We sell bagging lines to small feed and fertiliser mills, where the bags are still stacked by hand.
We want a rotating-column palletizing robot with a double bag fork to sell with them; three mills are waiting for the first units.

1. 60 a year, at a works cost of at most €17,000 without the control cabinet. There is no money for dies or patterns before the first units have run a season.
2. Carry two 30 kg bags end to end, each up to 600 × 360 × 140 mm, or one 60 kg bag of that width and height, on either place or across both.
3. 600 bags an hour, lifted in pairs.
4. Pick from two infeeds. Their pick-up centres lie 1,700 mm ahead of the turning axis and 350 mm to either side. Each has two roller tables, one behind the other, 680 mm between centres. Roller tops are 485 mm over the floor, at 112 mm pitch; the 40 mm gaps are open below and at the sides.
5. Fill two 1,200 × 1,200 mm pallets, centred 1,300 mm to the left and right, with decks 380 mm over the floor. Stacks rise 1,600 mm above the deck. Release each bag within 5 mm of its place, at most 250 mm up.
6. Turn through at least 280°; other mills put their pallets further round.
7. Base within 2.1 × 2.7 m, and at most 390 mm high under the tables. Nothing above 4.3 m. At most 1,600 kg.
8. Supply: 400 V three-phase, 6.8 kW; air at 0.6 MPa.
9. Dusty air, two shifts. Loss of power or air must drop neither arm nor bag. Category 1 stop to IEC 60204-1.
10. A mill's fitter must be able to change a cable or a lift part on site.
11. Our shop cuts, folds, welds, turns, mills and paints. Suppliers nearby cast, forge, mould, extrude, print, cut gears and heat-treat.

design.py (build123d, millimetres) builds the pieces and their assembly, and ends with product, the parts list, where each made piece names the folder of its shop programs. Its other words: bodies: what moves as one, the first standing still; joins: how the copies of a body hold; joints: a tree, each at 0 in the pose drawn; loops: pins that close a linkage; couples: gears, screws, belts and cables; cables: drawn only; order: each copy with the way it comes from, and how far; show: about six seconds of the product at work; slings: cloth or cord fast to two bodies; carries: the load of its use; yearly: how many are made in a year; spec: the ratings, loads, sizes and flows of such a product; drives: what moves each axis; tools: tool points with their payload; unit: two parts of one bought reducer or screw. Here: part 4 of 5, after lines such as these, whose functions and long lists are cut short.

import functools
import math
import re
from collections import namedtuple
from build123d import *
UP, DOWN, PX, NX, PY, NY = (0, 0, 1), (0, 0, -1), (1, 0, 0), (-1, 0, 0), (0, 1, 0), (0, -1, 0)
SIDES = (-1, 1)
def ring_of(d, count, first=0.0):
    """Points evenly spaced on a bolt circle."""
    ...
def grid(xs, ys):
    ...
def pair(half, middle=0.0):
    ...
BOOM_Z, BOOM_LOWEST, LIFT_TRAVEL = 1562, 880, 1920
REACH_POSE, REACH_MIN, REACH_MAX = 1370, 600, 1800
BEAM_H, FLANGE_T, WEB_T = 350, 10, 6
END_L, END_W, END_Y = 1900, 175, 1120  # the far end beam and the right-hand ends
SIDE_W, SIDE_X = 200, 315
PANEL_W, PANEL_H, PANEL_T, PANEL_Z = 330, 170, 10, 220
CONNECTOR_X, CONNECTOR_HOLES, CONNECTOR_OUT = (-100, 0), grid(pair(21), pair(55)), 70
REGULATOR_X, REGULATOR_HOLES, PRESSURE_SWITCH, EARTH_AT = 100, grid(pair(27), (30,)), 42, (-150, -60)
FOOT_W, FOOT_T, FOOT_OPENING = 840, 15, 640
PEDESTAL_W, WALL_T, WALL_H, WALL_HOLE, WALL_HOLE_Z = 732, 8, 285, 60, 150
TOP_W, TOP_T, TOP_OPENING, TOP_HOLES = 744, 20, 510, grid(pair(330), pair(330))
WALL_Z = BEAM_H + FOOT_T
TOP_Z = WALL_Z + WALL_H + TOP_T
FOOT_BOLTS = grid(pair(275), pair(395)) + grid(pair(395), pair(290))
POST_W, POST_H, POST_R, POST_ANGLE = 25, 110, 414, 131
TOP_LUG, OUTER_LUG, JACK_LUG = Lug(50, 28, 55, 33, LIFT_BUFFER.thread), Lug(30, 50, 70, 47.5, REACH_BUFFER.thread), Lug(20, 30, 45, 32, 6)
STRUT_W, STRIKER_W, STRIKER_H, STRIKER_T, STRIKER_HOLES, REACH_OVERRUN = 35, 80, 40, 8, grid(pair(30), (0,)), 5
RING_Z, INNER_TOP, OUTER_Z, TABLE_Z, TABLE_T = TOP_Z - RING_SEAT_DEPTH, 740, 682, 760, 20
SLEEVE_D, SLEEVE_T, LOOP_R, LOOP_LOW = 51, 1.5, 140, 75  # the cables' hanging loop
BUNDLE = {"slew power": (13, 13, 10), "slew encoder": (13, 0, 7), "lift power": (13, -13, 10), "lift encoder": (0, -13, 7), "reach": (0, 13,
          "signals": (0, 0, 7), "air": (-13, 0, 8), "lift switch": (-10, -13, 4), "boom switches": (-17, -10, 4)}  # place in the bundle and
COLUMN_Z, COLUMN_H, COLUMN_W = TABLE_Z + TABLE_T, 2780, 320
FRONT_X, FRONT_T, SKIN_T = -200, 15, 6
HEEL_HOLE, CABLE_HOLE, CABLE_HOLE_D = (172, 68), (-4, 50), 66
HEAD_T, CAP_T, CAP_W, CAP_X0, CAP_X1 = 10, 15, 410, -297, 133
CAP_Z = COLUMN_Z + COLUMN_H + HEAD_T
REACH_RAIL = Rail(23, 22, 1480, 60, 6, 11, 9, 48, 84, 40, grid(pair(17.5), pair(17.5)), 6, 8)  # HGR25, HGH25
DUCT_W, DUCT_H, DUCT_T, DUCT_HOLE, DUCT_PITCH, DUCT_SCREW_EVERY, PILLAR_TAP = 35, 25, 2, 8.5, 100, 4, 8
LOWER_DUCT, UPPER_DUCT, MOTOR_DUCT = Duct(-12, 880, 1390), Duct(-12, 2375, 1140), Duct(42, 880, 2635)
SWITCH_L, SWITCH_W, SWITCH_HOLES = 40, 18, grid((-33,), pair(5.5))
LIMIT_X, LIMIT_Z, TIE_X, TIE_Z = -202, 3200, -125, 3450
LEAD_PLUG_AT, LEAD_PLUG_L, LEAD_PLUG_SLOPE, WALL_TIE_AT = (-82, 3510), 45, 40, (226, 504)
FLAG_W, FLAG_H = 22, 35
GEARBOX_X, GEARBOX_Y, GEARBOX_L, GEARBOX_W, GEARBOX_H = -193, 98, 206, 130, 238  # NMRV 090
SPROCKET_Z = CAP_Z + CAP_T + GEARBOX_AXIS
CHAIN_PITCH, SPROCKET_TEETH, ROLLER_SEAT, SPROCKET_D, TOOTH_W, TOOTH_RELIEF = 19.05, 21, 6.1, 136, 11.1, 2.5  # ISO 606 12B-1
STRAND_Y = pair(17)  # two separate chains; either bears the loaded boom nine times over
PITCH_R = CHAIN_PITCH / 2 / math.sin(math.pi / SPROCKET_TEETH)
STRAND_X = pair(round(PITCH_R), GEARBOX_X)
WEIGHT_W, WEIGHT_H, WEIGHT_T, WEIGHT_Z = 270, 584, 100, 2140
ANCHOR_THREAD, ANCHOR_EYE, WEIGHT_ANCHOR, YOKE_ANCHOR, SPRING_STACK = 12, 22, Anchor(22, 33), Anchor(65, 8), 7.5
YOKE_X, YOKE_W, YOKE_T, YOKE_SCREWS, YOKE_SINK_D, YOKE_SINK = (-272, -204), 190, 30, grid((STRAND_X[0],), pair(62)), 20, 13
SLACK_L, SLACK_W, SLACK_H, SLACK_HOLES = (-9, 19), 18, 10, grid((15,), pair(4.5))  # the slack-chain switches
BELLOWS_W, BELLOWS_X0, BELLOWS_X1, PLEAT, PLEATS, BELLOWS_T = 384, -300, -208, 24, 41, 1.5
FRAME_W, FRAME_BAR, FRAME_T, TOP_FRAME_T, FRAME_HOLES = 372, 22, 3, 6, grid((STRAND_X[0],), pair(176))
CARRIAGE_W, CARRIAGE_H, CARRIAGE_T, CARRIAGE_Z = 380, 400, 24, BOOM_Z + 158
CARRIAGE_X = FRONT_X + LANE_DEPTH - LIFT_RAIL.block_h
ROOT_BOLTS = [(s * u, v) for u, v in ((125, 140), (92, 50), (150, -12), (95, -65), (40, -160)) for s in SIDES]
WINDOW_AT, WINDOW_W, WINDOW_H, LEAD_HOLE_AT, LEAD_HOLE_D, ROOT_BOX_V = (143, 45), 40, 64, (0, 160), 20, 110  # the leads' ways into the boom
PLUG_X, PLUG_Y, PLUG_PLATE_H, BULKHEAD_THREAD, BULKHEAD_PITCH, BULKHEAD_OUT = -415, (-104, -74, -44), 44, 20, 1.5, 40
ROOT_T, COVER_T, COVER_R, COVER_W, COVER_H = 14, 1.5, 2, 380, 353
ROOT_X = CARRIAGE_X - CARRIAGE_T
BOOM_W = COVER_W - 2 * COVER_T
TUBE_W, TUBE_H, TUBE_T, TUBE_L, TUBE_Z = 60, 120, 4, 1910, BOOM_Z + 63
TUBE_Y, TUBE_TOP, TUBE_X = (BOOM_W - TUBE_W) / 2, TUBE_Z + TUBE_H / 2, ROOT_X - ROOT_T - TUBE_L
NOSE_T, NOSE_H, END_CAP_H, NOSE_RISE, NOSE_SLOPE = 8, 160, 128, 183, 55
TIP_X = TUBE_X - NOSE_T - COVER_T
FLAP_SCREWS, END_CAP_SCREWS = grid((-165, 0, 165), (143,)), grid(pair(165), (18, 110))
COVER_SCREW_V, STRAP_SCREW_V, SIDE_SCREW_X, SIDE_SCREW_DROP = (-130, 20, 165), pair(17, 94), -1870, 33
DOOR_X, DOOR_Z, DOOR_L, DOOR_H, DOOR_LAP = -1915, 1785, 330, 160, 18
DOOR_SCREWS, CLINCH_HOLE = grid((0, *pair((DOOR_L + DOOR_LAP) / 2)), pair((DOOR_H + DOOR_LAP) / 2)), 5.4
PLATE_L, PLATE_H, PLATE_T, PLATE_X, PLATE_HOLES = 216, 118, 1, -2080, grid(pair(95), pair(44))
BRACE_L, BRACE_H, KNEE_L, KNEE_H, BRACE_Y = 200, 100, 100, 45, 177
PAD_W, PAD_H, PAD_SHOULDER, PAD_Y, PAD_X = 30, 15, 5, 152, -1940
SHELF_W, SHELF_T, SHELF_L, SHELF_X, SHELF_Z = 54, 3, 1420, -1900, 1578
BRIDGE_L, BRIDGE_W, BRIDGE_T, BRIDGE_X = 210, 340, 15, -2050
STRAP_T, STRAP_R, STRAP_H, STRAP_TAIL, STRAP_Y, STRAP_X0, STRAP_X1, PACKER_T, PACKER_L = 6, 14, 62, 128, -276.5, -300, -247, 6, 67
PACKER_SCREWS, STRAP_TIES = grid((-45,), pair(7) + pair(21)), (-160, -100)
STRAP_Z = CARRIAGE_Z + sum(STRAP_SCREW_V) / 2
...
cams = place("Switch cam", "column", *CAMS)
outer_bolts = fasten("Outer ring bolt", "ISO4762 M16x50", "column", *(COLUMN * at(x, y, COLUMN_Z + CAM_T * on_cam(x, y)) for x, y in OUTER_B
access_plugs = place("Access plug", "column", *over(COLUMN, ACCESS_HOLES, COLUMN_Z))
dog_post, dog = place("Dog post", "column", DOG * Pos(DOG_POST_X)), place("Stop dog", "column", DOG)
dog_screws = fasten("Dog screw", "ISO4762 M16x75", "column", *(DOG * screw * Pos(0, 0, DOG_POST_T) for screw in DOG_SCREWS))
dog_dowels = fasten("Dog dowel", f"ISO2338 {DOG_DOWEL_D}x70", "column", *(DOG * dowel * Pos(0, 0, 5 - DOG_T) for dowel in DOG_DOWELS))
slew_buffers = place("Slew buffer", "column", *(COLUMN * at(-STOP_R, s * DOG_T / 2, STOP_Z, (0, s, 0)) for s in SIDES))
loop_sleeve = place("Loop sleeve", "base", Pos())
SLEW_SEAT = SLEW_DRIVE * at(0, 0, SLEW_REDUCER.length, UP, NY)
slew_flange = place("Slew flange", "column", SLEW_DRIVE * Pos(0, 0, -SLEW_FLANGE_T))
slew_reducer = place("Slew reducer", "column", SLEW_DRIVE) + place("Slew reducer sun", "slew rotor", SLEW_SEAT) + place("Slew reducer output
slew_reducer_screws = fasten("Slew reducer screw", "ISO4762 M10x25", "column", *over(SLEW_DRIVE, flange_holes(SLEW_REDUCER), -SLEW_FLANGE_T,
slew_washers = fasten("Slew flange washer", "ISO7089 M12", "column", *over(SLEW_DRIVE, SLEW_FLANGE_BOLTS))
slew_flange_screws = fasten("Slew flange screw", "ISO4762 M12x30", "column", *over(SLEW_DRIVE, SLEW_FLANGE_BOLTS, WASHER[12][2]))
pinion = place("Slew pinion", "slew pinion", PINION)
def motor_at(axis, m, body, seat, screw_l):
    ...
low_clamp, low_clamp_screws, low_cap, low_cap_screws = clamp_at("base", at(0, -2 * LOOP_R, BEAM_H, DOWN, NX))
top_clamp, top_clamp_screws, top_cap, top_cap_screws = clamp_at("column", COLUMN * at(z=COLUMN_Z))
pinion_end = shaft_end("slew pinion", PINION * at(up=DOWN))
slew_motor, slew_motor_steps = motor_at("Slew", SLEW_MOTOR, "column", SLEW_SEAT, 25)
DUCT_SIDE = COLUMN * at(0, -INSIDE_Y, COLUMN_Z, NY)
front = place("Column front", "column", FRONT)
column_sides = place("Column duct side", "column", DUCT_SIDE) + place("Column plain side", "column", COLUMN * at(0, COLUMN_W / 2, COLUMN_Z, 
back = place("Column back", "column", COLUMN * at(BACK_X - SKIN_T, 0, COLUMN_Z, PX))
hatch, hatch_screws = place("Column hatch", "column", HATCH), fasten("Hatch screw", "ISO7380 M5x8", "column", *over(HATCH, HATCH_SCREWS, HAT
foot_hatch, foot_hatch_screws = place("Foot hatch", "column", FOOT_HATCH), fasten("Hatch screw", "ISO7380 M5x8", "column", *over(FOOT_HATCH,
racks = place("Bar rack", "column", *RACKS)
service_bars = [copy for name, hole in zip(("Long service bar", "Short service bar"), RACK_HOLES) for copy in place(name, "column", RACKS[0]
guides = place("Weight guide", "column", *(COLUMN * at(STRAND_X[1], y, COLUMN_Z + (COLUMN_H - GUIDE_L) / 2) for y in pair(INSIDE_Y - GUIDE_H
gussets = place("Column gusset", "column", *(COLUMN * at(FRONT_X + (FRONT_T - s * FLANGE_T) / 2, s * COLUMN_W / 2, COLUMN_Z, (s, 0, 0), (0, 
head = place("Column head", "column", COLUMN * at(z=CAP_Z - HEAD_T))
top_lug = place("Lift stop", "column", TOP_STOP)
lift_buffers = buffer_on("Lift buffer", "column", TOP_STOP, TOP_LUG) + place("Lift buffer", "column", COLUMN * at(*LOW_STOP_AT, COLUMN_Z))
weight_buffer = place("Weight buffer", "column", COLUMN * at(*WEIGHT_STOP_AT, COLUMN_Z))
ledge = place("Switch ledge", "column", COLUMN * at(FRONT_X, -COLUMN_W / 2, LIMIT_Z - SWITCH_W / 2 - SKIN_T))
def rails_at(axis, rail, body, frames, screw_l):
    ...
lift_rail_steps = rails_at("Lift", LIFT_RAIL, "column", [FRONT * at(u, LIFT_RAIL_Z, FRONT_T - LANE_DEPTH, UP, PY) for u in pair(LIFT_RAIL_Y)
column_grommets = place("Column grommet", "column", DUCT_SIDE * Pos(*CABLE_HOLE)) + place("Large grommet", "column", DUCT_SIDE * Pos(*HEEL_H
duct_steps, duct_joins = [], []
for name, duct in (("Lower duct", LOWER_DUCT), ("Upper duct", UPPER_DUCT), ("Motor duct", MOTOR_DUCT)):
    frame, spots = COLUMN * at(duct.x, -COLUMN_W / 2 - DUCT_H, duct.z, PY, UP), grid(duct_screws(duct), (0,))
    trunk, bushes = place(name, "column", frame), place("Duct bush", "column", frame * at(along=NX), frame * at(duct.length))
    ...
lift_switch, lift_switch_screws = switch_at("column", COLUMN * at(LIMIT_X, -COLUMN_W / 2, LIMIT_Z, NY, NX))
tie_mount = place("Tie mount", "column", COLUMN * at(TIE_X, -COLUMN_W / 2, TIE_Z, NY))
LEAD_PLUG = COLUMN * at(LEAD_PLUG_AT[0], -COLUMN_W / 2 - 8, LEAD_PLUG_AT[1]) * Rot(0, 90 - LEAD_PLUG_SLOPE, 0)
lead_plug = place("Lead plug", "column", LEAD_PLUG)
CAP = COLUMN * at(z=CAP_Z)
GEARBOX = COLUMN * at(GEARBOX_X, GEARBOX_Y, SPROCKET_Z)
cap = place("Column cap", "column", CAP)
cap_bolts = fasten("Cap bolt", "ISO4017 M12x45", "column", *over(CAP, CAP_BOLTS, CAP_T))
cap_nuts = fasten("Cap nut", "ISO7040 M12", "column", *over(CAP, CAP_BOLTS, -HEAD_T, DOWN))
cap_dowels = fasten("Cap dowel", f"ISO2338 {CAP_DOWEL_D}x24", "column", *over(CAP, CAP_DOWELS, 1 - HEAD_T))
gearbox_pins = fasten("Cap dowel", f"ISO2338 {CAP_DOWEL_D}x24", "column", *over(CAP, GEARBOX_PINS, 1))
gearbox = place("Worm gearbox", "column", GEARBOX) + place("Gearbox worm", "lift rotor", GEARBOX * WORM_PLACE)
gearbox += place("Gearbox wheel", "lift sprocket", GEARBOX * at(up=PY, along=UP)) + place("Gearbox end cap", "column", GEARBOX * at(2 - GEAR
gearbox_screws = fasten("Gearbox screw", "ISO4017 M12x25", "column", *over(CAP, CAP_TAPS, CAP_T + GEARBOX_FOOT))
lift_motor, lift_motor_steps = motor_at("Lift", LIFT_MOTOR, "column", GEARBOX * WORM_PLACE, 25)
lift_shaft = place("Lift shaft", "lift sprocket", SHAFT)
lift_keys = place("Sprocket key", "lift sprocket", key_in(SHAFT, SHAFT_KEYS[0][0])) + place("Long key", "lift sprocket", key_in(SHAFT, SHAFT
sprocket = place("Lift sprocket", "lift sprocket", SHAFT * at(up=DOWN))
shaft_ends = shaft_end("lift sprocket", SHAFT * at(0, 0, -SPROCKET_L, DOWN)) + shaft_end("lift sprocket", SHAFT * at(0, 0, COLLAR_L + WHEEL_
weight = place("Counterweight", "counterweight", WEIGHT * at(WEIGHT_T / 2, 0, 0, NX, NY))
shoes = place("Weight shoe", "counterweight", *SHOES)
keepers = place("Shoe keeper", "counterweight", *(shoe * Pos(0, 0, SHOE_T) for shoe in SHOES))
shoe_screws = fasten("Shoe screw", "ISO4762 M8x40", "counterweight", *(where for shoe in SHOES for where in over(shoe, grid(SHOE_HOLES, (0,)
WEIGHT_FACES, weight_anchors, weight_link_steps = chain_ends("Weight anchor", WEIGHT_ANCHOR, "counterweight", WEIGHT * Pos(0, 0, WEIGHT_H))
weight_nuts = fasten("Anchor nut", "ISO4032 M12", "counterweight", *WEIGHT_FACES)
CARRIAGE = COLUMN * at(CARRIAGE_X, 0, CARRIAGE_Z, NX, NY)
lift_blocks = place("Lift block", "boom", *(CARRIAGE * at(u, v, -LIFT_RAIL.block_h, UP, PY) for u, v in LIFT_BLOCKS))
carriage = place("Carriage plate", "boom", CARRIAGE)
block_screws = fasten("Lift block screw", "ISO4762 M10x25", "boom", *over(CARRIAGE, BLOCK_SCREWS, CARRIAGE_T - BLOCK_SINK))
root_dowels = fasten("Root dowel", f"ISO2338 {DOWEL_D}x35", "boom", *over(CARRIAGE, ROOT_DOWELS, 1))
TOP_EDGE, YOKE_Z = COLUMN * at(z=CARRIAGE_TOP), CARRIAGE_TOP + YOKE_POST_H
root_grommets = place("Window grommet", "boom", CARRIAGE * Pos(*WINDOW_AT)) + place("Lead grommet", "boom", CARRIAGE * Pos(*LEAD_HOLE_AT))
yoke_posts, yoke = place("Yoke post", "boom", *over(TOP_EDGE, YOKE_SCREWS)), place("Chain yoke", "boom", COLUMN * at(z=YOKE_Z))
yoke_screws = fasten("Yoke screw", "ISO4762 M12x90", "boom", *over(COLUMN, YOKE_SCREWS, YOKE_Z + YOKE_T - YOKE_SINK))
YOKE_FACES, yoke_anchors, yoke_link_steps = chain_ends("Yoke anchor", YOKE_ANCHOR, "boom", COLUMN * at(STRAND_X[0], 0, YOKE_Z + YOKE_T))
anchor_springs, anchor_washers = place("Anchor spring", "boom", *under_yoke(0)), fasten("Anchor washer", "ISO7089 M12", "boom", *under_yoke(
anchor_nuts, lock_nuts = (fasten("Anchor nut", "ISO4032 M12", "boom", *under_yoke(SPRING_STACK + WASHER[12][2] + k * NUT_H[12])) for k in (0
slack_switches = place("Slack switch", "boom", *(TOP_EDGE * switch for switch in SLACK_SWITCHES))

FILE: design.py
slack_screws = fasten("Slack switch screw", "ISO4762 M3x16", "boom", *(where for switch in SLACK_SWITCHES for where in over(TOP_EDGE * switch, SLACK_HOLES, SLACK_H)))
low_frame = place("Bellows foot", "boom", TOP_EDGE)
lift_flag = place("Lift flag", "boom", TOP_EDGE * at(BELLOWS_X1, (FLAG_W - FRAME_W) / 2, FLAG_H / 2, PX))
top_frame = place("Bellows frame", "column", CAP * Pos(0, 0, -TOP_FRAME_T))
bellows_screws = fasten("Bellows screw", "ISO7380 M5x12", "boom", *(TOP_EDGE * hole for hole in TAB_HOLES)) + fasten("Frame screw", "ISO7380 M5x20", "column", *over(CAP, FRAME_HOLES, CAP_T))
bellows = place("Lift bellows", "column", COLUMN * at(z=CARRIAGE_TOP + FRAME_T))

# Boom: MIG fillet welds, straightened
ROOT, BEAM_X = CARRIAGE * Pos(0, 0, CARRIAGE_T), ROOT_X - ROOT_T
root = place("Boom root", "boom", ROOT)
root_screws = fasten("Root screw", "ISO4762 M12x35", "boom", *over(ROOT, ROOT_BOLTS, ROOT_T))
tubes = place("Boom tube", "boom", *(COLUMN * at(TUBE_X, s * TUBE_Y, TUBE_Z, (0, 0, s)) for s in SIDES))
pads = place("Rail pad", "boom", *(COLUMN * at(PAD_X, y, TUBE_TOP) for y in pair(PAD_Y)))
braces = place("Boom brace", "boom", *(COLUMN * at(BEAM_X, y - SKIN_T / 2, TUBE_TOP, PY, NX) for y in pair(BRACE_Y)))
knees = place("Boom knee", "boom", *(COLUMN * at(BEAM_X, y + SKIN_T / 2, TUBE_TOP - TUBE_H, NY, NX) for y in pair(BRACE_Y)))
NOSE = COLUMN * at(TUBE_X, 0, BOOM_Z, NX, NY)
nose = place("Nose plate", "boom", NOSE)
end_cap = place("End cap", "boom", NOSE * Pos(0, 0, NOSE_T))
SHELF, BRIDGE = COLUMN * at(SHELF_X, SHELF_Y, SHELF_Z - SHELF_T), COLUMN * at(BRIDGE_X, 0, TUBE_TOP)
shelf, bridge = place("Chain shelf", "boom", SHELF), place("Nose bridge", "boom", BRIDGE)
PLUG_Z = BOOM_CHAIN_AT[2] - CHAIN_R
plug_plate = place("Plug plate", "boom", COLUMN * at(PLUG_X - SKIN_T, SHELF_Y, PLUG_Z, PX))
bulkheads = [copy for name, y in zip(("Air coupling", "Signal plug", "Wrist plug"), PLUG_Y) for copy in place(name, "boom", COLUMN * at(PLUG_X, y, PLUG_Z, PX))]
ROOT_BOX = ROOT * at(0, ROOT_BOX_V, ROOT_T, UP, NY)
root_box, root_box_screws = place("Signal box", "boom", ROOT_BOX), fasten("Root box screw", "ISO4762 M4x35", "boom", *over(ROOT_BOX, BOX_HOLES, BOX_H))
drive_bracket = place("Drive bracket", "boom", COLUMN * at(PULLEY_X, BRACKET_Y + BRACKET_T, BELT_Z, NY))
STRUT, OUTER_STOP = COLUMN * at(BEAM_X, 0, REACH_STOP_Z, NX), COLUMN * at(-REACH_MAX - REACH_STOP_GAP - OUTER_LUG.t / 2, 0, TUBE_TOP + BRIDGE_T)
strut, outer_lug = place("Stop strut", "boom", STRUT), place("Stop lug", "boom", OUTER_STOP)
reach_buffers = place("Reach buffer", "boom", STRUT * Pos(0, 0, STRUT_L)) + buffer_on("Reach buffer", "boom", OUTER_STOP, OUTER_LUG)
JACK = COLUMN * at(JACK_X, IDLER_Y - IDLER_T / 2, TUBE_TOP + BRIDGE_T)
jack_lug = place("Jack lug", "boom", JACK)
reach_rail_steps = rails_at("Reach", REACH_RAIL, "boom", [COLUMN * at(PAD_X, y, TUBE_TOP + PAD_H) for y in pair(PAD_Y)], 25)
reach_switch, reach_switch_screws = switch_at("boom", COLUMN * at(REACH_SWITCH_X, BRACKET_Y, REACH_SWITCH_Z, NY, DOWN))
cover, cover_side = place("Boom cover", "boom", COLUMN * at(TIP_X, 0, BOOM_Z)), place("Cover side", "boom", COLUMN * at(TIP_X, COVER_W / 2, BOOM_Z, NY))
cover_screws = fasten("Nose screw", "ISO7380 M5x8", "boom", *over(NOSE, FLAP_SCREWS + END_CAP_SCREWS, NOSE_T + COVER_T))
cover_screws += fasten("Cover screw", "ISO7380 M5x10", "boom", *(COLUMN * at(EDGE_SCREW_X, s * COVER_W / 2, CARRIAGE_Z + v, (0, s, 0)) for s in SIDES for v in COVER_SCREW_V))
cover_screws += fasten("Side screw", "ISO7380 M4x8", "boom", *(COLUMN * at(SIDE_SCREW_X, s * COVER_W / 2, TUBE_Z - SIDE_SCREW_DROP, (0, s, 0)) for s in SIDES))
near_nuts, far_nuts = (fasten("Clinch nut", "CLINCH M4", "boom", *(COLUMN * at(x, s * BOOM_W / 2, z, (0, -s, 0)) for x, z in CLINCH_AT[s])) for s in SIDES)
DOOR = COLUMN * at(DOOR_X, COVER_W / 2, DOOR_Z, PY)
door, door_screws = place("Cover door", "boom", DOOR), fasten("Door screw", "ISO7380 M4x6", "boom", *over(DOOR, DOOR_SCREWS, COVER_T))
NAMEPLATE = COLUMN * at(PLATE_X, -COVER_W / 2, TUBE_Z, NY)
nameplate = place("Nameplate", "boom", NAMEPLATE)
plate_screws = fasten("Nameplate screw", "ISO7380 M4x8", "boom", *over(NAMEPLATE, PLATE_HOLES, PLATE_T), *over(NAMEPLATE, PLATE_HOLES, -COVER_W, DOWN))

# Reach drive
REACH_DRIVE = COLUMN * at(PULLEY_X, BRACKET_Y, BELT_Z, NY, DOWN)
REACH_SEAT = REACH_DRIVE * Pos(0, 0, REACH_REDUCER.length)
reach_reducer = place("Reach reducer", "boom", REACH_DRIVE) + place("Reach reducer sun", "reach rotor", REACH_SEAT) + place("Reach reducer output", "reach pulley", REACH_DRIVE)
reach_reducer_screws = fasten("Reach reducer screw", "ISO7380 M6x25", "boom", *over(REACH_DRIVE, flange_holes(REACH_REDUCER), -BRACKET_T, DOWN))
reach_motor, reach_motor_steps = motor_at("Reach", REACH_MOTOR, "boom", REACH_SEAT, 20)
PULLEY, IDLER = (COLUMN * at(x, BELT_Y, BELT_Z, PY, DOWN) for x in (PULLEY_X, IDLER_X))
pulley = place("Drive pulley", "reach pulley", PULLEY)
pulley_screw = fasten("Pulley set screw", "ISO4026 M6x10", "reach pulley", PULLEY * PULLEY_SET)
idler = place("Idler pulley", "idler", IDLER) + place("Idler sleeve", "boom", IDLER)
IDLER_BRACKET = COLUMN * at(IDLER_X, IDLER_Y, TUBE_TOP + BRIDGE_T)
idler_bracket = place("Idler bracket", "boom", IDLER_BRACKET)
idler_bolt = fasten("Idler bolt", "ISO4017 M12x70", "boom", IDLER * Pos(0, 0, SLEEVE_HALF))
idler_nut = fasten("Idler nut", "ISO7040 M12", "boom", IDLER * at(0, 0, -SLEEVE_HALF - IDLER_T, DOWN))
idler_washers = fasten("Idler washer", "ISO7089 M8", "boom", *over(IDLER_BRACKET, IDLER_SLOTS, IDLER_T))
idler_screws = fasten("Idler screw", "ISO4762 M8x25", "boom", *over(IDLER_BRACKET, IDLER_SLOTS, IDLER_T + WASHER[8][2]))
JACK_L = 45
jack_screw = fasten("Jack screw", f"ISO4017 M6x{JACK_L}", "boom", JACK * at(IDLER_X + IDLER_W / 2 + JACK_L - JACK_X, 0, JACK_LUG.hole, PX))
jack_nut = fasten("Jack nut", "ISO4032 M6", "boom", JACK * at(JACK_LUG.t / 2, 0, JACK_LUG.hole, PX))
belt = place("Reach belt", "boom", COLUMN * at(PULLEY_X - BELT_SPAN / 2, BELT_Y, BELT_Z, NY))

# Trolley and wrist
DECK = TROLLEY * Pos(0, 0, TROLLEY_Z + TROLLEY_T)
reach_blocks = place("Reach block", "trolley", *over(TROLLEY, REACH_BLOCKS, TUBE_TOP + PAD_H))
trolley = place("Trolley plate", "trolley", TROLLEY * Pos(0, 0, TROLLEY_Z))
trolley_screws = fasten("Reach block screw", "ISO4762 M6x22", "trolley", *over(DECK, TROLLEY_SCREWS))
EDGES = [TROLLEY * Pos(0, 0, TROLLEY_Z) * edge for edge in STRIKERS]
strikers = place("Striker pad", "trolley", *EDGES)
striker_screws = fasten("Striker screw", "ISO7380 M6x20", "trolley", *(where for edge in EDGES for where in over(edge, STRIKER_HOLES, STRIKER_T)))
reach_flag = place("Reach flag", "trolley", DECK * Pos(0, REACH_FLAG_Y))
flag_screws = fasten("Flag screw", "ISO4762 M5x12", "trolley", *over(DECK, FLAG_TAPS, REACH_FLAG_T))
clamp_base = place("Clamp base", "trolley", DECK * Pos(0, BELT_Y))
clamp_plate = place("Clamp plate", "trolley", DECK * Pos(0, BELT_Y, CLAMP_BASE_H))
clamp_screws = fasten("Clamp screw", "ISO4762 M5x45", "trolley", *over(DECK, CLAMP_TAPS, CLAMP_BASE_H + CLAMP_T))
SPINDLE, WRIST_SEAT = GRIPPER * Pos(0, 0, SPINDLE_Z), DECK * at(along=NY)
cyclo = place("Wrist reducer", "trolley", TROLLEY * Pos(0, 0, SPINDLE_Z)) + place("Wrist reducer input", "wrist rotor", WRIST_SEAT) + place("Wrist reducer output", "gripper", SPINDLE)
cyclo_screws = fasten("Wrist reducer screw", "ISO4762 M6x30", "trolley", *over(DECK, CYCLO_BOLTS))
wrist_motor, wrist_motor_steps = motor_at("Wrist", WRIST_MOTOR, "trolley", WRIST_SEAT, 20)
spindle = place("Wrist spindle", "gripper", SPINDLE)
spindle_screws = fasten("Spindle screw", "ISO4762 M8x25", "gripper", *over(SPINDLE, SPINDLE_BOLTS, -SPINDLE_FLANGE_T, DOWN))
hub_dowel = fasten("Spindle dowel", f"ISO2338 {HUB_DOWEL_D}x20", "gripper", SPINDLE * HUB_DOWEL_AT * Pos(0, 0, 2 - HUB_DOWEL_DEPTH))
TOOL = GRIPPER * Pos(0, 0, TOOL_Z)
tool_flange = place("Tool flange", "gripper", TOOL)
hub_screws = fasten("Hub screw", "ISO4762 M8x40", "gripper", *over(TOOL, HUB_BOLTS, -TOOL_SPIGOT_L, DOWN))
tool_screws = fasten("Tool screw", "ISO4762 M10x25", "gripper", *over(TOOL, TOOL_BOLTS, TOOL_T))
tool_dowel = fasten("Tool dowel", f"ISO2338 {TOOL_DOWEL_D}x24", "gripper", TOOL * at(*TOOL_DOWEL, 1 - BOSS_FLANGE_T))
grip_grommets = place("Grip grommet", "gripper", *over(TOOL, LEAD_WAYS))
drum, drum_screws = place("Wrist drum", "gripper", GRIPPER * Pos(0, 0, BOOM_Z)), fasten("Drum screw", "ISO4762 M4x16", "gripper", *over(TOOL, DRUM_FEET, TOOL_H + DRUM_FOOT_GRIP))
LEAD_POST = TROLLEY * at(*LEAD_POST_AT, TROLLEY_Z)
lead_post, lead_post_screws = place("Lead post", "trolley", LEAD_POST), fasten("Lead post screw", "ISO4762 M5x25", "trolley", *over(DECK, LEAD_POST_HOLES))
lead_cap = place("Lead cap", "trolley", LEAD_POST * at(0, LEAD_CAP_T / 2, LEAD_Z - TROLLEY_Z, NY))
lead_cap_screws = fasten("Lead cap screw", "ISO4762 M4x35", "trolley", *(LEAD_POST * hole for hole in LEAD_CAP_HOLES))


# Cable chains
def bracket_at(name, screw, body, face, grip, screw_l):
    return place(name, body, face), fasten(screw, f"ISO4762 M5x{screw_l}", body, *over(face, grid((0,), BRACKET_HOLES), grip))


column_chain = place("Column cable chain", "column", COLUMN * at(*COLUMN_CHAIN_AT, NY))
fixed_bracket, fixed_screws = bracket_at("Column chain bracket", "Mount screw", "column", COLUMN * at(CHAIN_FACE_X[0], COLUMN_CHAIN_AT[1], MOUNT_Z, NX, UP), MOUNT_T, 10)
moving_bracket, moving_screws = bracket_at("Column chain bracket", "Moving end screw", "boom", COLUMN * at(CHAIN_FACE_X[1], COLUMN_CHAIN_AT[1], MOVING_END_Z, PX, UP), STRAP_T, 12)
mount = place("Chain mount", "column", COLUMN * at(z=MOUNT_Z))
mount_screws = fasten("Mount screw", "ISO4762 M5x10", "column", *over(DUCT_SIDE, SIDE_TAPS[5], SKIN_T + MOUNT_T))
PACKER = COLUMN * at(EDGE_SCREW_X, -COVER_W / 2, STRAP_Z, NY)
packer, strap = place("Strap packer", "boom", PACKER), place("Chain strap", "boom", COLUMN * at(z=STRAP_Z))
strap_screws = fasten("Strap screw", "ISO4762 M5x20", "boom", *over(PACKER, grid((0,), STRAP_HOLES), PACKER_T + STRAP_T))

packer_screws = fasten("Packer screw", "ISO7380 M4x10", "boom", *over(PACKER, PACKER_SCREWS, PACKER_T))
ties = place("Cable tie", "boom", *(COLUMN * at(x, STRAP_Y - STRAP_T / 2, STRAP_Z, PX) for x in STRAP_TIES))
GUARD = COLUMN * at(GUARD_X, STRAP_Y - STRAP_T / 2, STRAP_Z, NY)
guard, guard_screws = place("Strap guard", "boom", GUARD), fasten("Guard screw", "ISO7380 M5x8", "boom", *over(GUARD, GUARD_HOLES, GUARD_T))
boom_chain = place("Boom cable chain", "boom", COLUMN * at(*BOOM_CHAIN_AT, NY, DOWN))
shelf_bracket, shelf_screws = bracket_at("Shelf bracket", "Shelf screw", "boom", COLUMN * at(FIXED_END_X, BOOM_CHAIN_AT[1], SHELF_Z, DOWN), SHELF_T, 8)
trolley_bracket, trolley_bracket_screws = bracket_at("Trolley bracket", "Trolley bracket screw", "trolley", TROLLEY * at(TROLLEY_CHAIN_X, BOOM_CHAIN_AT[1], TROLLEY_Z), TROLLEY_T, 20)

# Gripper
CHANNEL = GRIPPER * Pos(0, 0, CHANNEL_Z)
TRAYS = [GRIPPER * Pos(0, y, 0) for y in pair(TRAY_Y)]
COMBS = [tray * turn for tray in TRAYS for turn in HALF_TURNS]
boss, channel = place("Gripper boss", "gripper", TOOL), place("Gripper channel", "gripper", CHANNEL)
wire_grommets = place("Wire grommet", "gripper", *(CHANNEL * hole * Pos(0, 0, -CHANNEL_T) for hole in WIRE_HOLES))
backing = place("Backing plate", "gripper", CHANNEL * Pos(0, 0, -BACKING_T))
boss_screws = fasten("Boss screw", "ISO4762 M8x35", "gripper", *over(CHANNEL, BOSS_BOLTS, -BACKING_T, DOWN))
channel_washers = fasten("Channel washer", "ISO7089 M8", "gripper", *over(CHANNEL, BACKING_BOLTS + CHANNEL_BOLTS, CHANNEL_T))
backing_screws = fasten("Backing screw", "ISO4762 M8x20", "gripper", *over(CHANNEL, BACKING_BOLTS, CHANNEL_T + WASHER[8][2]))
TRAY_TOPS = [tray * turn * Pos(0, 0, CHANNEL_Z) for tray, turn in zip(TRAYS, HALF_TURNS)]
trays = place("Gripper tray", "gripper", *TRAY_TOPS)
tray_bolts = fasten("Tray bolt", "ISO4762 M8x25", "gripper", *over(CHANNEL, CHANNEL_BOLTS, CHANNEL_T + WASHER[8][2]))
tray_nuts = fasten("Tray nut", "ISO7040 M8", "gripper", *over(CHANNEL, CHANNEL_BOLTS, -TRAY_T, DOWN))
VALVES, BOXES = ([CHANNEL * at(x, s * y, CHANNEL_T, UP, (s, 0, 0)) for s in SIDES] for x, y in (VALVE_AT, BOX_AT))
EYES = [tray * Pos(*EYE_SENSOR_AT) for tray in TRAY_TOPS]
fittings = place("Air valve", "gripper", *VALVES) + place("Signal box", "gripper", *BOXES) + place("Bag sensor", "gripper", *EYES)
fitting_screws = fasten("Valve screw", "ISO4762 M4x40", "gripper", *(where for valve in VALVES for where in over(valve, VALVE_HOLES, VALVE_H)))
fitting_screws += fasten("Box screw", "ISO4762 M4x30", "gripper", *(where for box in BOXES for where in over(box, BOX_HOLES, BOX_H)))
fitting_screws += fasten("Sensor screw", "ISO4762 M3x35", "gripper", *(where for eye in EYES for where in over(eye, EYE_SENSOR_HOLES, EYE_SENSOR_H)))


def ram_frame(comb):
    return comb * at(RAM_TAIL[0], RAM_Y, RAM_TAIL[1], (RAM_PIN[0] - RAM_TAIL[0], 0, RAM_PIN[1] - RAM_TAIL[1]), PY)


def comb_unit(k, frame):
    """One comb with its bearings and cylinder: its steps of assembly and its joins."""
    comb, barrel, rod = f"comb {k}", f"barrel {k}", f"rod {k}"
    outward, along = way(frame, PX), way(frame, PY)
    face, ram = frame * at(COMB_X, 0, PIVOT_Z, PX), ram_frame(frame)
    shaft = place("Pivot shaft", comb, frame * at(PIVOT_X, 0, PIVOT_Z, PY))
    hanger, plate = place("Comb hanger", comb, face * Pos(0, 0, COMB_T)), place("Comb plate", comb, face)
    tines = place("Tine", comb, *(frame * at(COMB_X + COMB_T - TINE_D / 2, y, PIVOT_Z + BAR_LOW) for y in TINE_Y))
    ear = place("Comb ear", comb, frame * at(RAM_PIN[0], RAM_Y + EAR_T / 2, RAM_PIN[1], NY))
    screws = fasten("Comb screw", "ISO4017 M8x16", comb, *over(face, COMB_BOLTS, 2 * COMB_T))
    steps, bolting = put(shaft, UP) + put(hanger, outward), []
    for s in SIDES:
        seat = frame * at(PIVOT_X, s * BLOCK_Y, CHANNEL_Z - TRAY_T, DOWN, (-s, 0, 0))
        insert = frame * at(PIVOT_X, s * BLOCK_Y, PIVOT_Z, (0, s, 0), DOWN)
        steps += put(place("Pillow block", "gripper", seat) + place("Pillow ring", comb, insert), way(insert))
        steps += put(fasten("Ring set screw", "ISO4026 M6x6", comb, insert * INSERT_SET), travel=20)
        bolting += put(fasten("Pillow bolt", "ISO4762 M10x35", "gripper", *over(seat, grid(BLOCK_HOLES, (0,)), -TRAY_T, DOWN)), travel=40)
        bolting += put(fasten("Pillow nut", "ISO7040 M10", "gripper", *over(seat, grid(BLOCK_HOLES, (0,)), BLOCK_FOOT)), travel=20)
    steps = group(f"pivot {k}", steps, DOWN, 80) + bolting
    steps += group(f"fork {k}", put(plate, UP) + put(tines, DOWN) + put(ear, way(frame, NX)), DOWN, 60) + put(screws, travel=30)
    tail = frame * at(RAM_TAIL[0], RAM_Y, RAM_TAIL[1])
    steps += put(place("Cylinder foot", "gripper", tail), DOWN, 40)
    steps += put(fasten("Foot screw", "ISO4762 M8x16", "gripper", *over(tail, grid(RAM_FOOT_HOLES, (0,)), RAM_FOOT_H + TRAY_T)), travel=30)
    cylinder = [copy for name in ("Cylinder tail", "Cylinder barrel", "Cylinder head") for copy in place(name, barrel, ram)] + place("Piston rod", rod, ram)
    rod_end = place("Rod nut", rod, ram * Pos(0, 0, RAM_L - FORK_L - ROD_NUT_H)) + place("Rod fork", rod, ram * Pos(0, 0, RAM_L))
    steps += group(f"cylinder {k}", put(cylinder) + singly(rod_end, travel=30), DOWN, 100)
    for body, z in (("gripper", 0), (rod, RAM_L)):
        pin = ram * at(FORK_W / 2, 0, z, PX, PY)
        clip = pin * Pos(0, 0, CLIP_Z)
        steps += put(place("Fork pin", body, pin), along, 32) + put(fasten("Pin clip", "DIN6799 8", body, clip), way(clip, NX), 16)
    caps = joined("glue", cylinder[1:2], cylinder[:3:2])  # the maker screws both end caps to the barrel, and locks their threads with adhesive
    return steps, joined("weld", shaft, hanger) + joined("weld", plate, tines + ear) + caps


comb_units = [comb_unit(k, frame) for k, frame in enumerate(COMBS, 1)]


# ---------------------------------------------------------------- cables and hoses

def cable(d, finish, *corners, bend=3.2):
    """Laid through corners (body, frame, x, y, z), or (x, y, z) on the same body; each is rounded to bend x d, or to a radius that follows z."""
    spots, radii, body, frame = [], [], None, None
    for corner in corners:
        if isinstance(corner[0], str):
            body, frame, *corner = corner
        spots.append((body, Vector(point(frame, *corner[:3]))))
        radii.append((*corner, bend * d)[3])
    runs = [b - a for (_, a), (_, b) in zip(spots, spots[1:])]
    wanted = [0] + [r * math.tan(math.radians(a.get_angle(b)) / 2) for r, a, b in zip(radii[1:], runs, runs[1:])] + [0]
    room = [min(1, (run.length - 1) / max(a + b, 1e-9)) for run, a, b in zip(runs, wanted, wanted[1:])]
    entry = lambda on, where, run: [on, [round(v, 2) for v in where], [round(v, 4) for v in run.normalized()]]
    through = [entry(*spots[0], runs[0])]
    for k, (on, where) in enumerate(spots[1:-1], 1):
        cut = wanted[k] * min(room[k - 1], room[k])
        through += [entry(on, where - runs[k - 1].normalized() * cut, runs[k - 1])] + [entry(on, where + runs[k].normalized() * cut, runs[k])] * (cut > 0.5)
    return {"d": d, "finish": finish, "through": through + [entry(*spots[-1], runs[-1])]}


BLACK, GREY, HOSE = "black rubber", "grey plastic", "black plastic"
COIL_R, COIL_TURNS, COIL_PITCH, COIL_DROP = 46, 3, 15.5, 21  # the slack that takes the wrist's turn
INNER_X = BEAM_X - 35  # where the leads run down inside the boom
DUCT_LANE = 9.7  # cables lie on either side of a duct's pillars
DUCT_Y, WAY_Z, CHAIN_LOW = -(COLUMN_W + DUCT_H) / 2, COLUMN_Z + CABLE_HOLE[1], COLUMN_CHAIN_AT[2] - CHAIN_R


def supply(source_x, name):
    """From a connector into the pedestal, down through the fixed clamp, round the hanging loop and up the slew axis to the hole in the column's foot."""
    (u, v, _), hole_z = BUNDLE[name], WALL_Z + WALL_HOLE_Z
    start, z, y = WEB_T / 2 + PANEL_T + CONNECTOR_OUT - END_Y, hole_z + v, v - 2 * LOOP_R
    loop = [(u, y, z, 55 + v), (u, y, LOOP_LOW + v, LOOP_R - v), (u, -v, LOOP_LOW + v, LOOP_R - v), (u, -v, BEAM_H)]
    return [("base", Pos(), u - source_x, start, PANEL_Z + v), (u - source_x, start + 90, PANEL_Z + v), (u + 30, -760 - v / 2, PANEL_Z + 10 + v), (u + 25, -650 - v, 270 + v / 2),
            (u + 10, -570 - v, 390 + v / 2), (u, -490 - v, hole_z - 35 + v), (u, -420 - v / 3, z), *loop,
            ("column", COLUMN, u, -v, TABLE_Z), (u, -v, WAY_Z + 26 - v), (u + CABLE_HOLE[0], -110, WAY_Z - v)]


def plug(frame, m, k):
    """The last two corners of a cable that ends on a motor's plug."""
    y, z, _ = m.plugs[k]
    return [point(COLUMN.inverse() * frame, m.frame / 2 + plug_length(m) + out, y, z) for out in (34, 0)]


def to_boom(source_x, name, lane, duct_x, duct_y):
    """Up the duct, through the cable chain and the carriage's window into the boom; lane: 0 to 3 across the chain."""
    x0, x1 = pair(CHAIN_R, COLUMN_CHAIN_AT[0])
    x, y, chain_y = LOWER_DUCT.x + duct_x, DUCT_Y + duct_y, COLUMN_CHAIN_AT[1] + 11 * (1.5 - lane)
    over_z, strap_z, behind_x = UPPER_DUCT.z - 54 + 11 * lane, STRAP_Z - 24 + 11 * lane, CARRIAGE_X + 12
    return [*supply(source_x, name), (x, min(y, DUCT_Y + 4.5), WAY_Z - BUNDLE[name][1]), (x, y, LOWER_DUCT.z), (x, y, over_z), (x - 60, y, over_z), (x0, chain_y, over_z),
            (x0, chain_y, CHAIN_LOW, CHAIN_R), (x1, chain_y, CHAIN_LOW, CHAIN_R), ("boom", COLUMN, x1, chain_y, MOVING_END_Z),
            (x1, chain_y, strap_z), (x1 - 50, STRAP_Y + 10, strap_z), (behind_x, STRAP_Y + 10, strap_z),
            (behind_x, -195, window_z(lane)), (behind_x, -WINDOW_AT[0], window_z(lane)), (INNER_X, -WINDOW_AT[0], window_z(lane))]


def window_z(lane):
    return CARRIAGE_Z + WINDOW_AT[1] - 19 + 11 * lane


def to_bulkhead(lane, y):
    """From the window down to the plug plate; lane: 0 to 2."""
    return [(INNER_X, y, window_z(lane)), (INNER_X, PLUG_Y[lane], PLUG_Z), (PLUG_X + BULKHEAD_OUT, PLUG_Y[lane], PLUG_Z)]


def to_trolley(lane):
    """From the plug plate along the shelf and through the boom's chain; lane: 0 to 2 across it."""
    (x, y, z), start, plug_x = BOOM_CHAIN_AT, BOOM_CHAIN_AT[0] + BOOM_CHAIN.first + REACH_POSE, PLUG_X - BULKHEAD_OUT
    y += 11 * (lane - 1)
    return [("boom", COLUMN, plug_x, PLUG_Y[lane], PLUG_Z), (plug_x - 20, PLUG_Y[lane], PLUG_Z), (plug_x - 90, y, PLUG_Z),
            (x - CHAIN_R, y, PLUG_Z, CHAIN_R), (x - CHAIN_R, y, z + CHAIN_R, CHAIN_R), ("trolley", TROLLEY, start - 20, y, z + CHAIN_R)]


def to_gripper(lane, end):
    """Through the lead post's clamp into the drum, three slack turns round the spindle, and down through the tool flange into the channel; lane: 0 or 1."""
    x, y, top = LEAD_POST_AT[0] - LEAD_NOTCH[0] / 2, BOOM_CHAIN_AT[1] + 11 * (lane - 1), LEAD_Z - 4 + 7.5 * lane
    count = 6 * COIL_TURNS + lane
    coil = [("trolley", TROLLEY, x, x * math.tan(math.pi / 6), top - COIL_DROP / 3, x)]
    for k in range(1, count):
        angle, r = 30 + 61.5 * k, max(COIL_R, x - 4 * k, COIL_R + 6 * (k + 2 - count))
        corner = ring_of(2 * r / math.cos(math.pi / 6), 1, angle)[0]
        coil.append(("trolley" if k < count / 2 else "gripper", TROLLEY, *corner, top - COIL_DROP - COIL_PITCH * angle / 360, r))
    return [(x, y, BOOM_CHAIN_AT[2] + CHAIN_R), (x, y, top), (x, LEAD_POST_AT[1] + 30, top), *coil,
            ("gripper", GRIPPER, *LEAD_WAYS[lane], BOOM_Z + 11), (*LEAD_WAYS[lane], end[2]), end]


WEB_Z, REED_OUT = CHANNEL_Z + CHANNEL_T, RAM_D / 2 + 6
WRIST_PLUG, LANE_Y = point(TROLLEY.inverse() * WRIST_SEAT, WRIST_MOTOR.frame / 2 + plug_length(WRIST_MOTOR), 0, WRIST_MOTOR.plugs[0][1]), BOOM_CHAIN_AT[1]
lift_power, lift_signal = plug(GEARBOX * WORM_PLACE, LIFT_MOTOR, 0), plug(GEARBOX * WORM_PLACE, LIFT_MOTOR, 1)
slew_power, slew_signal = plug(SLEW_SEAT, SLEW_MOTOR, 0), plug(SLEW_SEAT, SLEW_MOTOR, 1)
reach_plug = plug(REACH_SEAT, REACH_MOTOR, 0)[1]
SOCKET_X, ROOT_BOX_Z, LEAD_HOLE_Z = BEAM_X - BOX_H - BOX_SOCKET_H, CARRIAGE_Z + ROOT_BOX_V, CARRIAGE_Z + LEAD_HOLE_AT[1]
(POWER, SIGNAL), (SIGNAL_X, POWER_X), REACH_SWITCH_Y = CONNECTOR_X, pair(DUCT_LANE, MOTOR_DUCT.x), BRACKET_Y - SWITCH_W / 2
MOTOR_DUCT_TOP, HEEL_Z, POST_WIRE = MOTOR_DUCT.z + MOTOR_DUCT.length, COLUMN_Z + HEEL_HOLE[1], point(POST, -SWITCH_HOLES[0][0] - SWITCH_L, 0, POST_H + SWITCH_W / 2)
cables = [
    cable(10, BLACK, *supply(POWER, "slew power"), (9, -200, WAY_Z - 13), (HEEL_HOLE[0], -200, HEEL_Z - 12), (HEEL_HOLE[0], -120, HEEL_Z - 12), (slew_power[0][0], slew_power[0][1], HEEL_Z + 120), *slew_power),
    cable(7, BLACK, *supply(SIGNAL, "slew encoder"), (9, -200, WAY_Z), (HEEL_HOLE[0] + 16, -190, HEEL_Z + 4), (HEEL_HOLE[0] + 16, -120, HEEL_Z + 4), (slew_signal[0][0], slew_signal[0][1], HEEL_Z + 120), *slew_signal),
    cable(10, BLACK, *supply(POWER, "lift power"), (9, DUCT_Y - 4, WAY_Z + 4), (POWER_X, DUCT_Y - 4, MOTOR_DUCT.z - 30), (POWER_X, DUCT_Y - 4, MOTOR_DUCT_TOP + 20),
          (POWER_X, -CAP_W / 2 - 22, CAP_Z - 4), (POWER_X, -CAP_W / 2 - 22, CAP_Z + 50), (*lift_power[0][:2], CAP_Z + 50), *lift_power),
    cable(7, BLACK, *supply(SIGNAL, "lift encoder"), (-4, DUCT_Y + 5, WAY_Z + 13), (SIGNAL_X, DUCT_Y + 5, MOTOR_DUCT.z - 22), (SIGNAL_X, DUCT_Y + 5, MOTOR_DUCT_TOP + 18),
          (SIGNAL_X, -CAP_W / 2 - 20, CAP_Z - 4), (SIGNAL_X, -CAP_W / 2 - 20, CAP_Z + 36), (*lift_signal[0][:2], CAP_Z + 36), *lift_signal),
    cable(10, BLACK, *to_boom(POWER, "reach", 3, DUCT_LANE, -4.5), (INNER_X, -28, window_z(3)), (INNER_X, -28, TUBE_TOP), (*reach_plug[:2], TUBE_TOP), reach_plug),
    cable(10, BLACK, *to_boom(POWER, "wrist", 2, -DUCT_LANE, -4.5), *to_bulkhead(2, PLUG_Y[2])),
    cable(7, BLACK, *to_boom(SIGNAL, "signals", 1, DUCT_LANE, 4.5), *to_bulkhead(1, PLUG_Y[1])),
    cable(8, HOSE, *to_boom(REGULATOR_X, "air", 0, -DUCT_LANE, 4.5), *to_bulkhead(0, -88)),
    cable(10, BLACK, *to_trolley(2), (TROLLEY_WINDOW[0], LANE_Y + 11, BOOM_CHAIN_AT[2] + CHAIN_R), (TROLLEY_WINDOW[0], LANE_Y, WRIST_PLUG[2] - 50), (0, LANE_Y - 10, WRIST_PLUG[2]), WRIST_PLUG),
    cable(7, BLACK, *to_trolley(1), *to_gripper(1, (LEAD_WAYS[1][0], BOX_AT[1] - BOX_L / 2, WEB_Z + 18))),
    cable(8, HOSE, *to_trolley(0), *to_gripper(0, (VALVE_AT[0] + 8, VALVE_AT[1] - VALVE_L / 2, WEB_Z + 26))),
    cable(4, GREY, *supply(SIGNAL, "lift switch"), (LOWER_DUCT.x - DUCT_LANE, DUCT_Y, WAY_Z + 13, 13), (LOWER_DUCT.x - DUCT_LANE, DUCT_Y + 10, LOWER_DUCT.z),
          (LOWER_DUCT.x - DUCT_LANE, DUCT_Y + 10, MOTOR_DUCT_TOP + 28, 16), ("column", LEAD_PLUG, 0, 0, LEAD_PLUG_L / 2 + 22, 16), (0, 0, LEAD_PLUG_L / 2), bend=9),
    cable(4, GREY, ("column", LEAD_PLUG, 0, 0, -LEAD_PLUG_L / 2), (0, 0, -LEAD_PLUG_L / 2 - 34), ("column", COLUMN, TIE_X, -COLUMN_W / 2 - 4, TIE_Z + 8), (TIE_X, -COLUMN_W / 2 - 4, TIE_Z - 50),
          (-75, DUCT_Y, LIMIT_Z + 70), (-110, -(COLUMN_W + SWITCH_W) / 2, LIMIT_Z), (LIMIT_X + SWITCH_L, -(COLUMN_W + SWITCH_W) / 2, LIMIT_Z), bend=9),
    cable(4, GREY, ("base", Pos(), *POST_WIRE), point(POST, -50, 0, POST_H + SWITCH_W / 2), (-TOP_W / 2 - 8, 320, TOP_Z), *((-PEDESTAL_W / 2 - 4.1, WALL_TIE_AT[0], z) for z in pair(25, WALL_TIE_AT[1])[::-1]),
          (-PEDESTAL_W / 2 - 8, 170, WALL_Z + 60), (-PEDESTAL_W / 2 - 8, -60, WALL_Z + 8),
          (-PEDESTAL_W / 2 - 8, -PEDESTAL_W / 2 - 8, WALL_Z + 4), (-150, -PEDESTAL_W / 2 - 8, WALL_Z + 4), (-130, -FOOT_W / 2 - 40, WALL_Z + 4), (-60, -800, PANEL_Z + 34), (-SIGNAL, -950, PANEL_Z + 34),
          (-SIGNAL, WEB_T / 2 + PANEL_T + CONNECTOR_OUT - END_Y, PANEL_Z + 34), bend=5),
    cable(4, GREY, *to_boom(SIGNAL, "boom switches", 3.65, DUCT_LANE, 10.4), (INNER_X, -90, ROOT_BOX_Z), ("boom", ROOT_BOX, 0, BOX_L / 2 + 15, BOX_H / 2), (0, BOX_L / 2, BOX_H / 2)),
    cable(4, GREY, ("boom", COLUMN, REACH_SWITCH_X, REACH_SWITCH_Y, REACH_SWITCH_Z + SWITCH_L), (REACH_SWITCH_X, REACH_SWITCH_Y, BRACKET_Z1), (SOCKET_X - 15, REACH_SWITCH_Y, BRACKET_Z1),
          (SOCKET_X - 15, BOX_SOCKETS[2], ROOT_BOX_Z), (SOCKET_X, BOX_SOCKETS[2], ROOT_BOX_Z)),
    *(cable(3, GREY, ("boom", COLUMN, STRAND_X[0] + SLACK_W / 2, y, CARRIAGE_TOP + SLACK_H / 2), (CARRIAGE_X + 13, y, CARRIAGE_TOP + SLACK_H / 2), (CARRIAGE_X + 13, 3 * s, LEAD_HOLE_Z),
            (SOCKET_X - 12, 3 * s, LEAD_HOLE_Z), (SOCKET_X - 12, socket, ROOT_BOX_Z), (SOCKET_X, socket, ROOT_BOX_Z)) for s, y, socket in zip(SIDES, STRAND_Y, BOX_SOCKETS)),
    cable(4, GREY, ("base", PANEL, REGULATOR_X - PRESSURE_SWITCH, 0, PANEL_T + 20), (SIGNAL + 28, 0, PANEL_T + 20)),
    cable(4, "#6fa82c plastic", ("base", PANEL, POWER - 28, 25, PANEL_T + 30), (EARTH_AT[0], 25, PANEL_T + 30), (EARTH_AT[0], -15, PANEL_T + 3), (EARTH_AT[0], EARTH_AT[1] + 18, PANEL_T + 3)),
    cable(8, HOSE, ("gripper", GRIPPER, VALVE_AT[0], VALVE_AT[1] - VALVE_L / 2, WEB_Z + 10), (VALVE_AT[0], 70, WEB_Z + 10), (BOSS_D / 2 + 4.5, 30, WEB_Z + 10), (BOSS_D / 2 + 4.5, -30, WEB_Z + 10),
          (VALVE_AT[0], -70, WEB_Z + 10), (VALVE_AT[0], VALVE_L / 2 - VALVE_AT[1], WEB_Z + 10)),
    cable(5, BLACK, ("gripper", GRIPPER, BOX_AT[0], BOX_AT[1] - BOX_L / 2, WEB_Z + 7), (BOX_AT[0], 70, WEB_Z + 7), (-BOSS_D / 2 - 4.5, 30, WEB_Z + 7), (-BOSS_D / 2 - 4.5, -30, WEB_Z + 7),
          (BOX_AT[0], -70, WEB_Z + 7), (BOX_AT[0], BOX_L / 2 - BOX_AT[1], WEB_Z + 7)),
]
for s, tray in zip(SIDES, TRAYS):
    x, z, socket_y, coil_y = BOX_AT[0] - 6, CHANNEL_Z + EYE_WIRE_Z, s * (BOX_AT[1] + BOX_SOCKETS[2]), s * (VALVE_AT[1] + 39)
    over_hoses = [(44, 0, z), (44, -35, WEB_Z + 42), (x, -60, WEB_Z + 42), (x, -105, z)] if s > 0 else [(x, 0, z)]
    cables.append(cable(4, BLACK, ("gripper", tray, -s * (EYE_SENSOR_AT[0] + 17), 0, z), *over_hoses, (x, s * (BOX_AT[1] + BOX_L / 2 - TRAY_Y), z)))
    cables.append(cable(4, BLACK, ("gripper", GRIPPER, BOX_AT[0], socket_y, WEB_Z + BOX_H + BOX_SOCKET_H), (BOX_AT[0], socket_y, WEB_Z + 52), (-8, coil_y, WEB_Z + 42), (VALVE_AT[0] - 14, coil_y, WEB_Z + 42), bend=3))
for k, frame in enumerate(COMBS, 1):
    tray, ram, s, turn = TRAYS[(k - 1) // 2], ram_frame(frame), SIDES[(k - 1) // 2], (1, -1)[(k - 1) % 2]
    leads = [(6, HOSE, RAM_PORT_OUT, RAM_PORTS[0], -9, 9), (6, HOSE, CHECK_OUT, RAM_PORTS[1], 9, 9), (3, BLACK, REED_OUT, REED_Z, 0, 17)]
    cables.append(cable(4, HOSE, (f"barrel {k}", ram, *PILOT_AT, RAM_PORTS[0] + PILOT_HALF), (*PILOT_AT, RAM_PORTS[1] - PILOT_HALF)))
    for d, finish, out, z, u, v in leads:
        source_x, source_l, rise = (VALVE_AT[0] + u * turn * 0.6, VALVE_AT[1] + VALVE_L / 2, 20 + 6 * turn) if d == 6 else (BOX_AT[0] + 8 + 2 * turn, BOX_AT[1] + BOX_L / 2, 14 + 4 * turn)
        port_z = point(ram, -out, 0, z)[2]
        cables.append(cable(d, finish, ("gripper", tray, source_x, s * (source_l - TRAY_Y), WEB_Z + rise), (u * turn, v * turn, WEB_Z + rise), (u * turn, v * turn, port_z),
                            (f"barrel {k}", ram, v - RAM_Y, 0, z), (-out, 0, z)))
for y in (row for middle in STRAND_Y for row in pair(TOOTH_W / 2 + 3.4, middle)):
    link_z = ANCHOR_EYE + CHAIN_PITCH
    strand = [("boom", STRAND_X[0], YOKE_Z + YOKE_T + YOKE_ANCHOR.shoulder + link_z, UP), ("column", STRAND_X[0], SPROCKET_Z, UP), ("lift sprocket", GEARBOX_X, SPROCKET_Z + PITCH_R, PX),
              ("column", STRAND_X[1], SPROCKET_Z, DOWN), ("counterweight", STRAND_X[1], WEIGHT_Z + WEIGHT_H + WEIGHT_ANCHOR.shoulder + link_z, DOWN)]
    cables.append({"d": 6.5, "finish": "blackened steel", "through": [[body, point(COLUMN, x, y, z), way(COLUMN, d)] for body, x, z, d in strand]})


# ---------------------------------------------------------------- order of assembly

frame_steps = put(end_soles, UP) + put(side_soles, UP) + put(end_webs, UP, 400) + put(side_webs, UP, 400) + put(panel, PY) + put(end_flanges, UP) + put(side_flanges, UP)
pedestal_steps = put(top) + singly(walls, DOWN, 300) + put(ribs + slew_lug, DOWN, 300) + put(foot, DOWN)
pedestal_steps += put(post) + put(post_screw, travel=320) + put(grommet) + put(wall_tie) + put(low_clamp) + put(low_clamp_screws)
foot_bolt_steps = [step for bolt, (x, y) in zip(foot_bolts, FOOT_BOLTS) for step in led_in([bolt], (DOWN, 80), ((1, 0, 0), 1.5 * x if abs(x) > SIDE_X else -x), ((0, 1, 0), y), (UP, 200))]
column_steps = put(front, FORWARD)  # the box is welded first, and its rail seats are ground while both its ends are open
for side, guide, outward in zip(column_sides, guides, (NEAR, FAR)):
    column_steps += group(side[:-2].lower(), put([side], UP) + put([guide], [-v for v in outward]), outward, 100)

column_steps += put(back, REARWARD, 200) + put(table, DOWN) + put(dog_post, DOWN) + put(gussets, FORWARD) + put(head) + put(top_lug) + put(ledge, NEAR) + put(racks, FAR)
column_steps += lift_rail_steps + put(lift_blocks, UP, 2100) + put(lift_buffers, travel=20) + put(level_screws)
column_steps += led_in(weight_buffer, (UP, 110), (REARWARD, -WEIGHT_STOP_AT[0]), (FAR, 300)) + led_in(top_clamp, (UP, 120), (FAR, 300)) + led_in(top_clamp_screws, (UP, 140), (FAR, 300))
UNDER_FRAME = (DOWN, 300), (NY, 750), (UP, 400)  # the way out of the pedestal, between the frame's beams
dog_steps = [{"group": "dog", "steps": put(dog) + put(slew_buffers, travel=20)}, *led_in(["@dog"], (DOWN, 150), (REARWARD, 280), *UNDER_FRAME)]
dog_steps += [step for pins in (dog_dowels, dog_screws) for step in led_in(pins, (REARWARD, 180), (DOWN, 150), *UNDER_FRAME)]
loop_steps = [{"put": loop_sleeve, "in_place": "wound"}]
for low, high in ((low_cap, top_cap), (low_cap_screws, top_cap_screws)):
    loop_steps += led_in(low, (PY, 60), (DOWN, 60), (PX, 100), (NY, 500), (UP, 400)) + led_in(high, (FAR, 60), (UP, 120), (FAR, 200))
slew_steps = put(slew_reducer) + put(slew_flange, DOWN, 120) + put(slew_reducer_screws) + put(pinion, DOWN) + pinion_end + slew_motor_steps
weight_steps = put(weight, UP) + put(shoes) + put(keepers) + put(shoe_screws)
weight_steps += [step for k in (0, 1) for step in group(f"anchor {k + 1}", put([weight_anchors[k]]) + put([weight_nuts[k]], DOWN, 30), UP, 40)] + weight_link_steps
yoke_steps = put(yoke) + put(yoke_anchors, travel=80) + [step for stack in (anchor_springs, anchor_washers, anchor_nuts, lock_nuts) for step in put(stack)]
carriage_steps = put(carriage) + put(slack_switches) + put(slack_screws) + put(yoke_posts) + group("yoke", yoke_steps, UP, 60) + put(yoke_screws, travel=100)
cap_steps = put(cap) + put(cap_dowels, DOWN) + put(gearbox_pins) + put(gearbox, UP) + led_in(gearbox_screws[::2], (UP, 27), (NEAR, 40)) + led_in(gearbox_screws[1::2], (UP, 27), (FAR, 40))
cap_steps += group("lift shaft", put(lift_shaft) + put(lift_keys, travel=20), NEAR, 160)
cap_steps += put(sprocket) + shaft_ends + lift_motor_steps
boom_steps = put(root) + put(tubes, FORWARD) + put(nose) + put(pads) + put(braces, UP, 250) + put(knees, DOWN) + put(shelf + plug_plate, DOWN) + put(bridge) + put(drive_bracket, UP, 200)
boom_steps += put(strut + outer_lug + jack_lug) + put(reach_buffers, travel=20) + put(bulkheads, travel=50) + reach_rail_steps
boom_steps += led_in(reach_blocks, (FORWARD, 680), (UP, 150))
trolley_steps = put(trolley) + put(cyclo, DOWN) + put(cyclo_screws) + wrist_motor_steps + put(spindle, DOWN) + put(spindle_screws, travel=160) + put(hub_dowel, travel=20)
trolley_steps += put(trolley_bracket, DOWN) + put(trolley_bracket_screws) + put(reach_flag) + put(flag_screws) + put(strikers) + put(striker_screws)
trolley_steps += put(lead_post, DOWN) + put(lead_post_screws) + put(lead_cap, DOWN) + put(lead_cap_screws)
reach_steps = led_in(reach_reducer, (NEAR, 15), (UP, 10), (NEAR, 65), (UP, 150)) + put(reach_reducer_screws, travel=30) + reach_motor_steps + put(pulley) + put(pulley_screw, travel=20)
reach_steps += put(reach_switch, travel=30) + put(reach_switch_screws, travel=30) + put(jack_nut, travel=20) + put(jack_screw, travel=50)
reach_steps += group("idler", put(idler_bracket) + put(idler) + put(idler_bolt) + put(idler_nut), UP, 150) + put(idler_washers) + put(idler_screws) + put(clamp_base)
reach_steps += [{"put": belt, "in_place": "threaded"}] + put(clamp_plate, travel=30) + put(clamp_screws)
gripper_steps = put(channel) + put(wire_grommets, travel=20) + put(backing, DOWN) + put(channel_washers) + put(backing_screws) + put(boss) + put(boss_screws)
gripper_steps += put(tool_dowel) + put(tool_flange) + put(tool_screws) + put(grip_grommets) + put(drum) + put(drum_screws, travel=90) + put(trays, DOWN) + put(tray_bolts) + put(tray_nuts)
gripper_steps += [step for steps, _ in comb_units for step in steps] + put(fittings) + put(fitting_screws)
cover_steps = put(cover) + put(near_nuts, travel=10) + group("cover side", put(cover_side) + put(far_nuts, travel=10), FAR, 60)
bellows_steps = put(low_frame) + put(lift_flag, REARWARD) + put(bellows) + put(top_frame)
order = [
    *frame_steps, *put(inlet_grommet), *led_in(connectors + regulator + earth_lug, (PY, 120), (UP, 300)), *led_in(panel_screws + earth_screw, (PY, 120), (UP, 300)),
    *group("pedestal", pedestal_steps, UP, 100), *foot_bolt_steps, *put(foot_nuts), *put(slew_switch), *put(slew_switch_screws),
    *put(inner_ring + outer_ring, UP, 150), *put(inner_bolts, travel=120),
    *group("column", column_steps, UP, 260), {"put": bedding, "in_place": "poured"}, *put(cams), *put(outer_bolts), *put(access_plugs),
    *dog_steps, *loop_steps, *put(foot_hatch), *put(foot_hatch_screws),
    *group("slew drive", slew_steps, UP, 300), *put(slew_washers), *put(slew_flange_screws),
    *group("counterweight", weight_steps, UP, 1550),
    *group("carriage", carriage_steps, FORWARD, 80), *put(block_screws), *put(root_dowels),
    *group("lift drive", cap_steps, UP, 100), *put(cap_bolts), *put(cap_nuts), *yoke_link_steps, *put(hatch), *put(hatch_screws), *put(service_bars, travel=420),
    *group("boom", boom_steps, FORWARD, 100), *led_in(root_screws, (FORWARD, 60), (UP, 450)), *led_in(root_grommets, (FORWARD, 45), (UP, 450)),
    *put(root_box, travel=30), *put(root_box_screws, travel=40), *put(shelf_bracket, UP, 200), *put(shelf_screws), {"put": boom_chain, "in_place": "threaded"},
    *group("trolley", trolley_steps, UP, 300), *put(trolley_screws), *reach_steps,
    *group("gripper", gripper_steps, DOWN, 100), *put(hub_screws, travel=130),
    *put(column_grommets), *duct_steps, *put(lift_switch), *put(lift_switch_screws), *put(tie_mount), *put(lead_plug, NEAR),
    *put(end_cap), {"group": "cover", "steps": cover_steps}, *led_in(["@cover"], (FORWARD, 40), (UP, 400)),
    *put(cover_screws), *put(nameplate), *put(plate_screws), *put(door), *put(door_screws),
    *put(mount, NEAR, 120), *put(mount_screws, travel=120), *put(fixed_bracket, UP), *put(fixed_screws),
    *put(packer), *put(packer_screws), *group("strap", put(strap) + put(moving_bracket, DOWN) + put(moving_screws), NEAR, 120), *put(strap_screws),
    {"put": column_chain, "in_place": "threaded"}, {"put": ties, "in_place": "tied"}, *put(guard), *put(guard_screws), *group("bellows", bellows_steps, FORWARD, 120), *put(bellows_screws),
]


def placed(name, piece):
    return [where * piece for _, where in COPIES[name]]


def fasteners(name):
    return placed(name, standard(FASTENERS[name]))


if __name__ == "__main__":
    assembly = Compound(children=[
        *placed("Lift bellows", make_bellows()),  # Lift bellows
        *placed("End sole", make_end_sole()),  # End sole
        *placed("End web", make_end_web()),  # End web
        *placed("End flange", make_end_flange()),  # End flange
        *placed("Side sole", make_side_sole()),  # Side sole
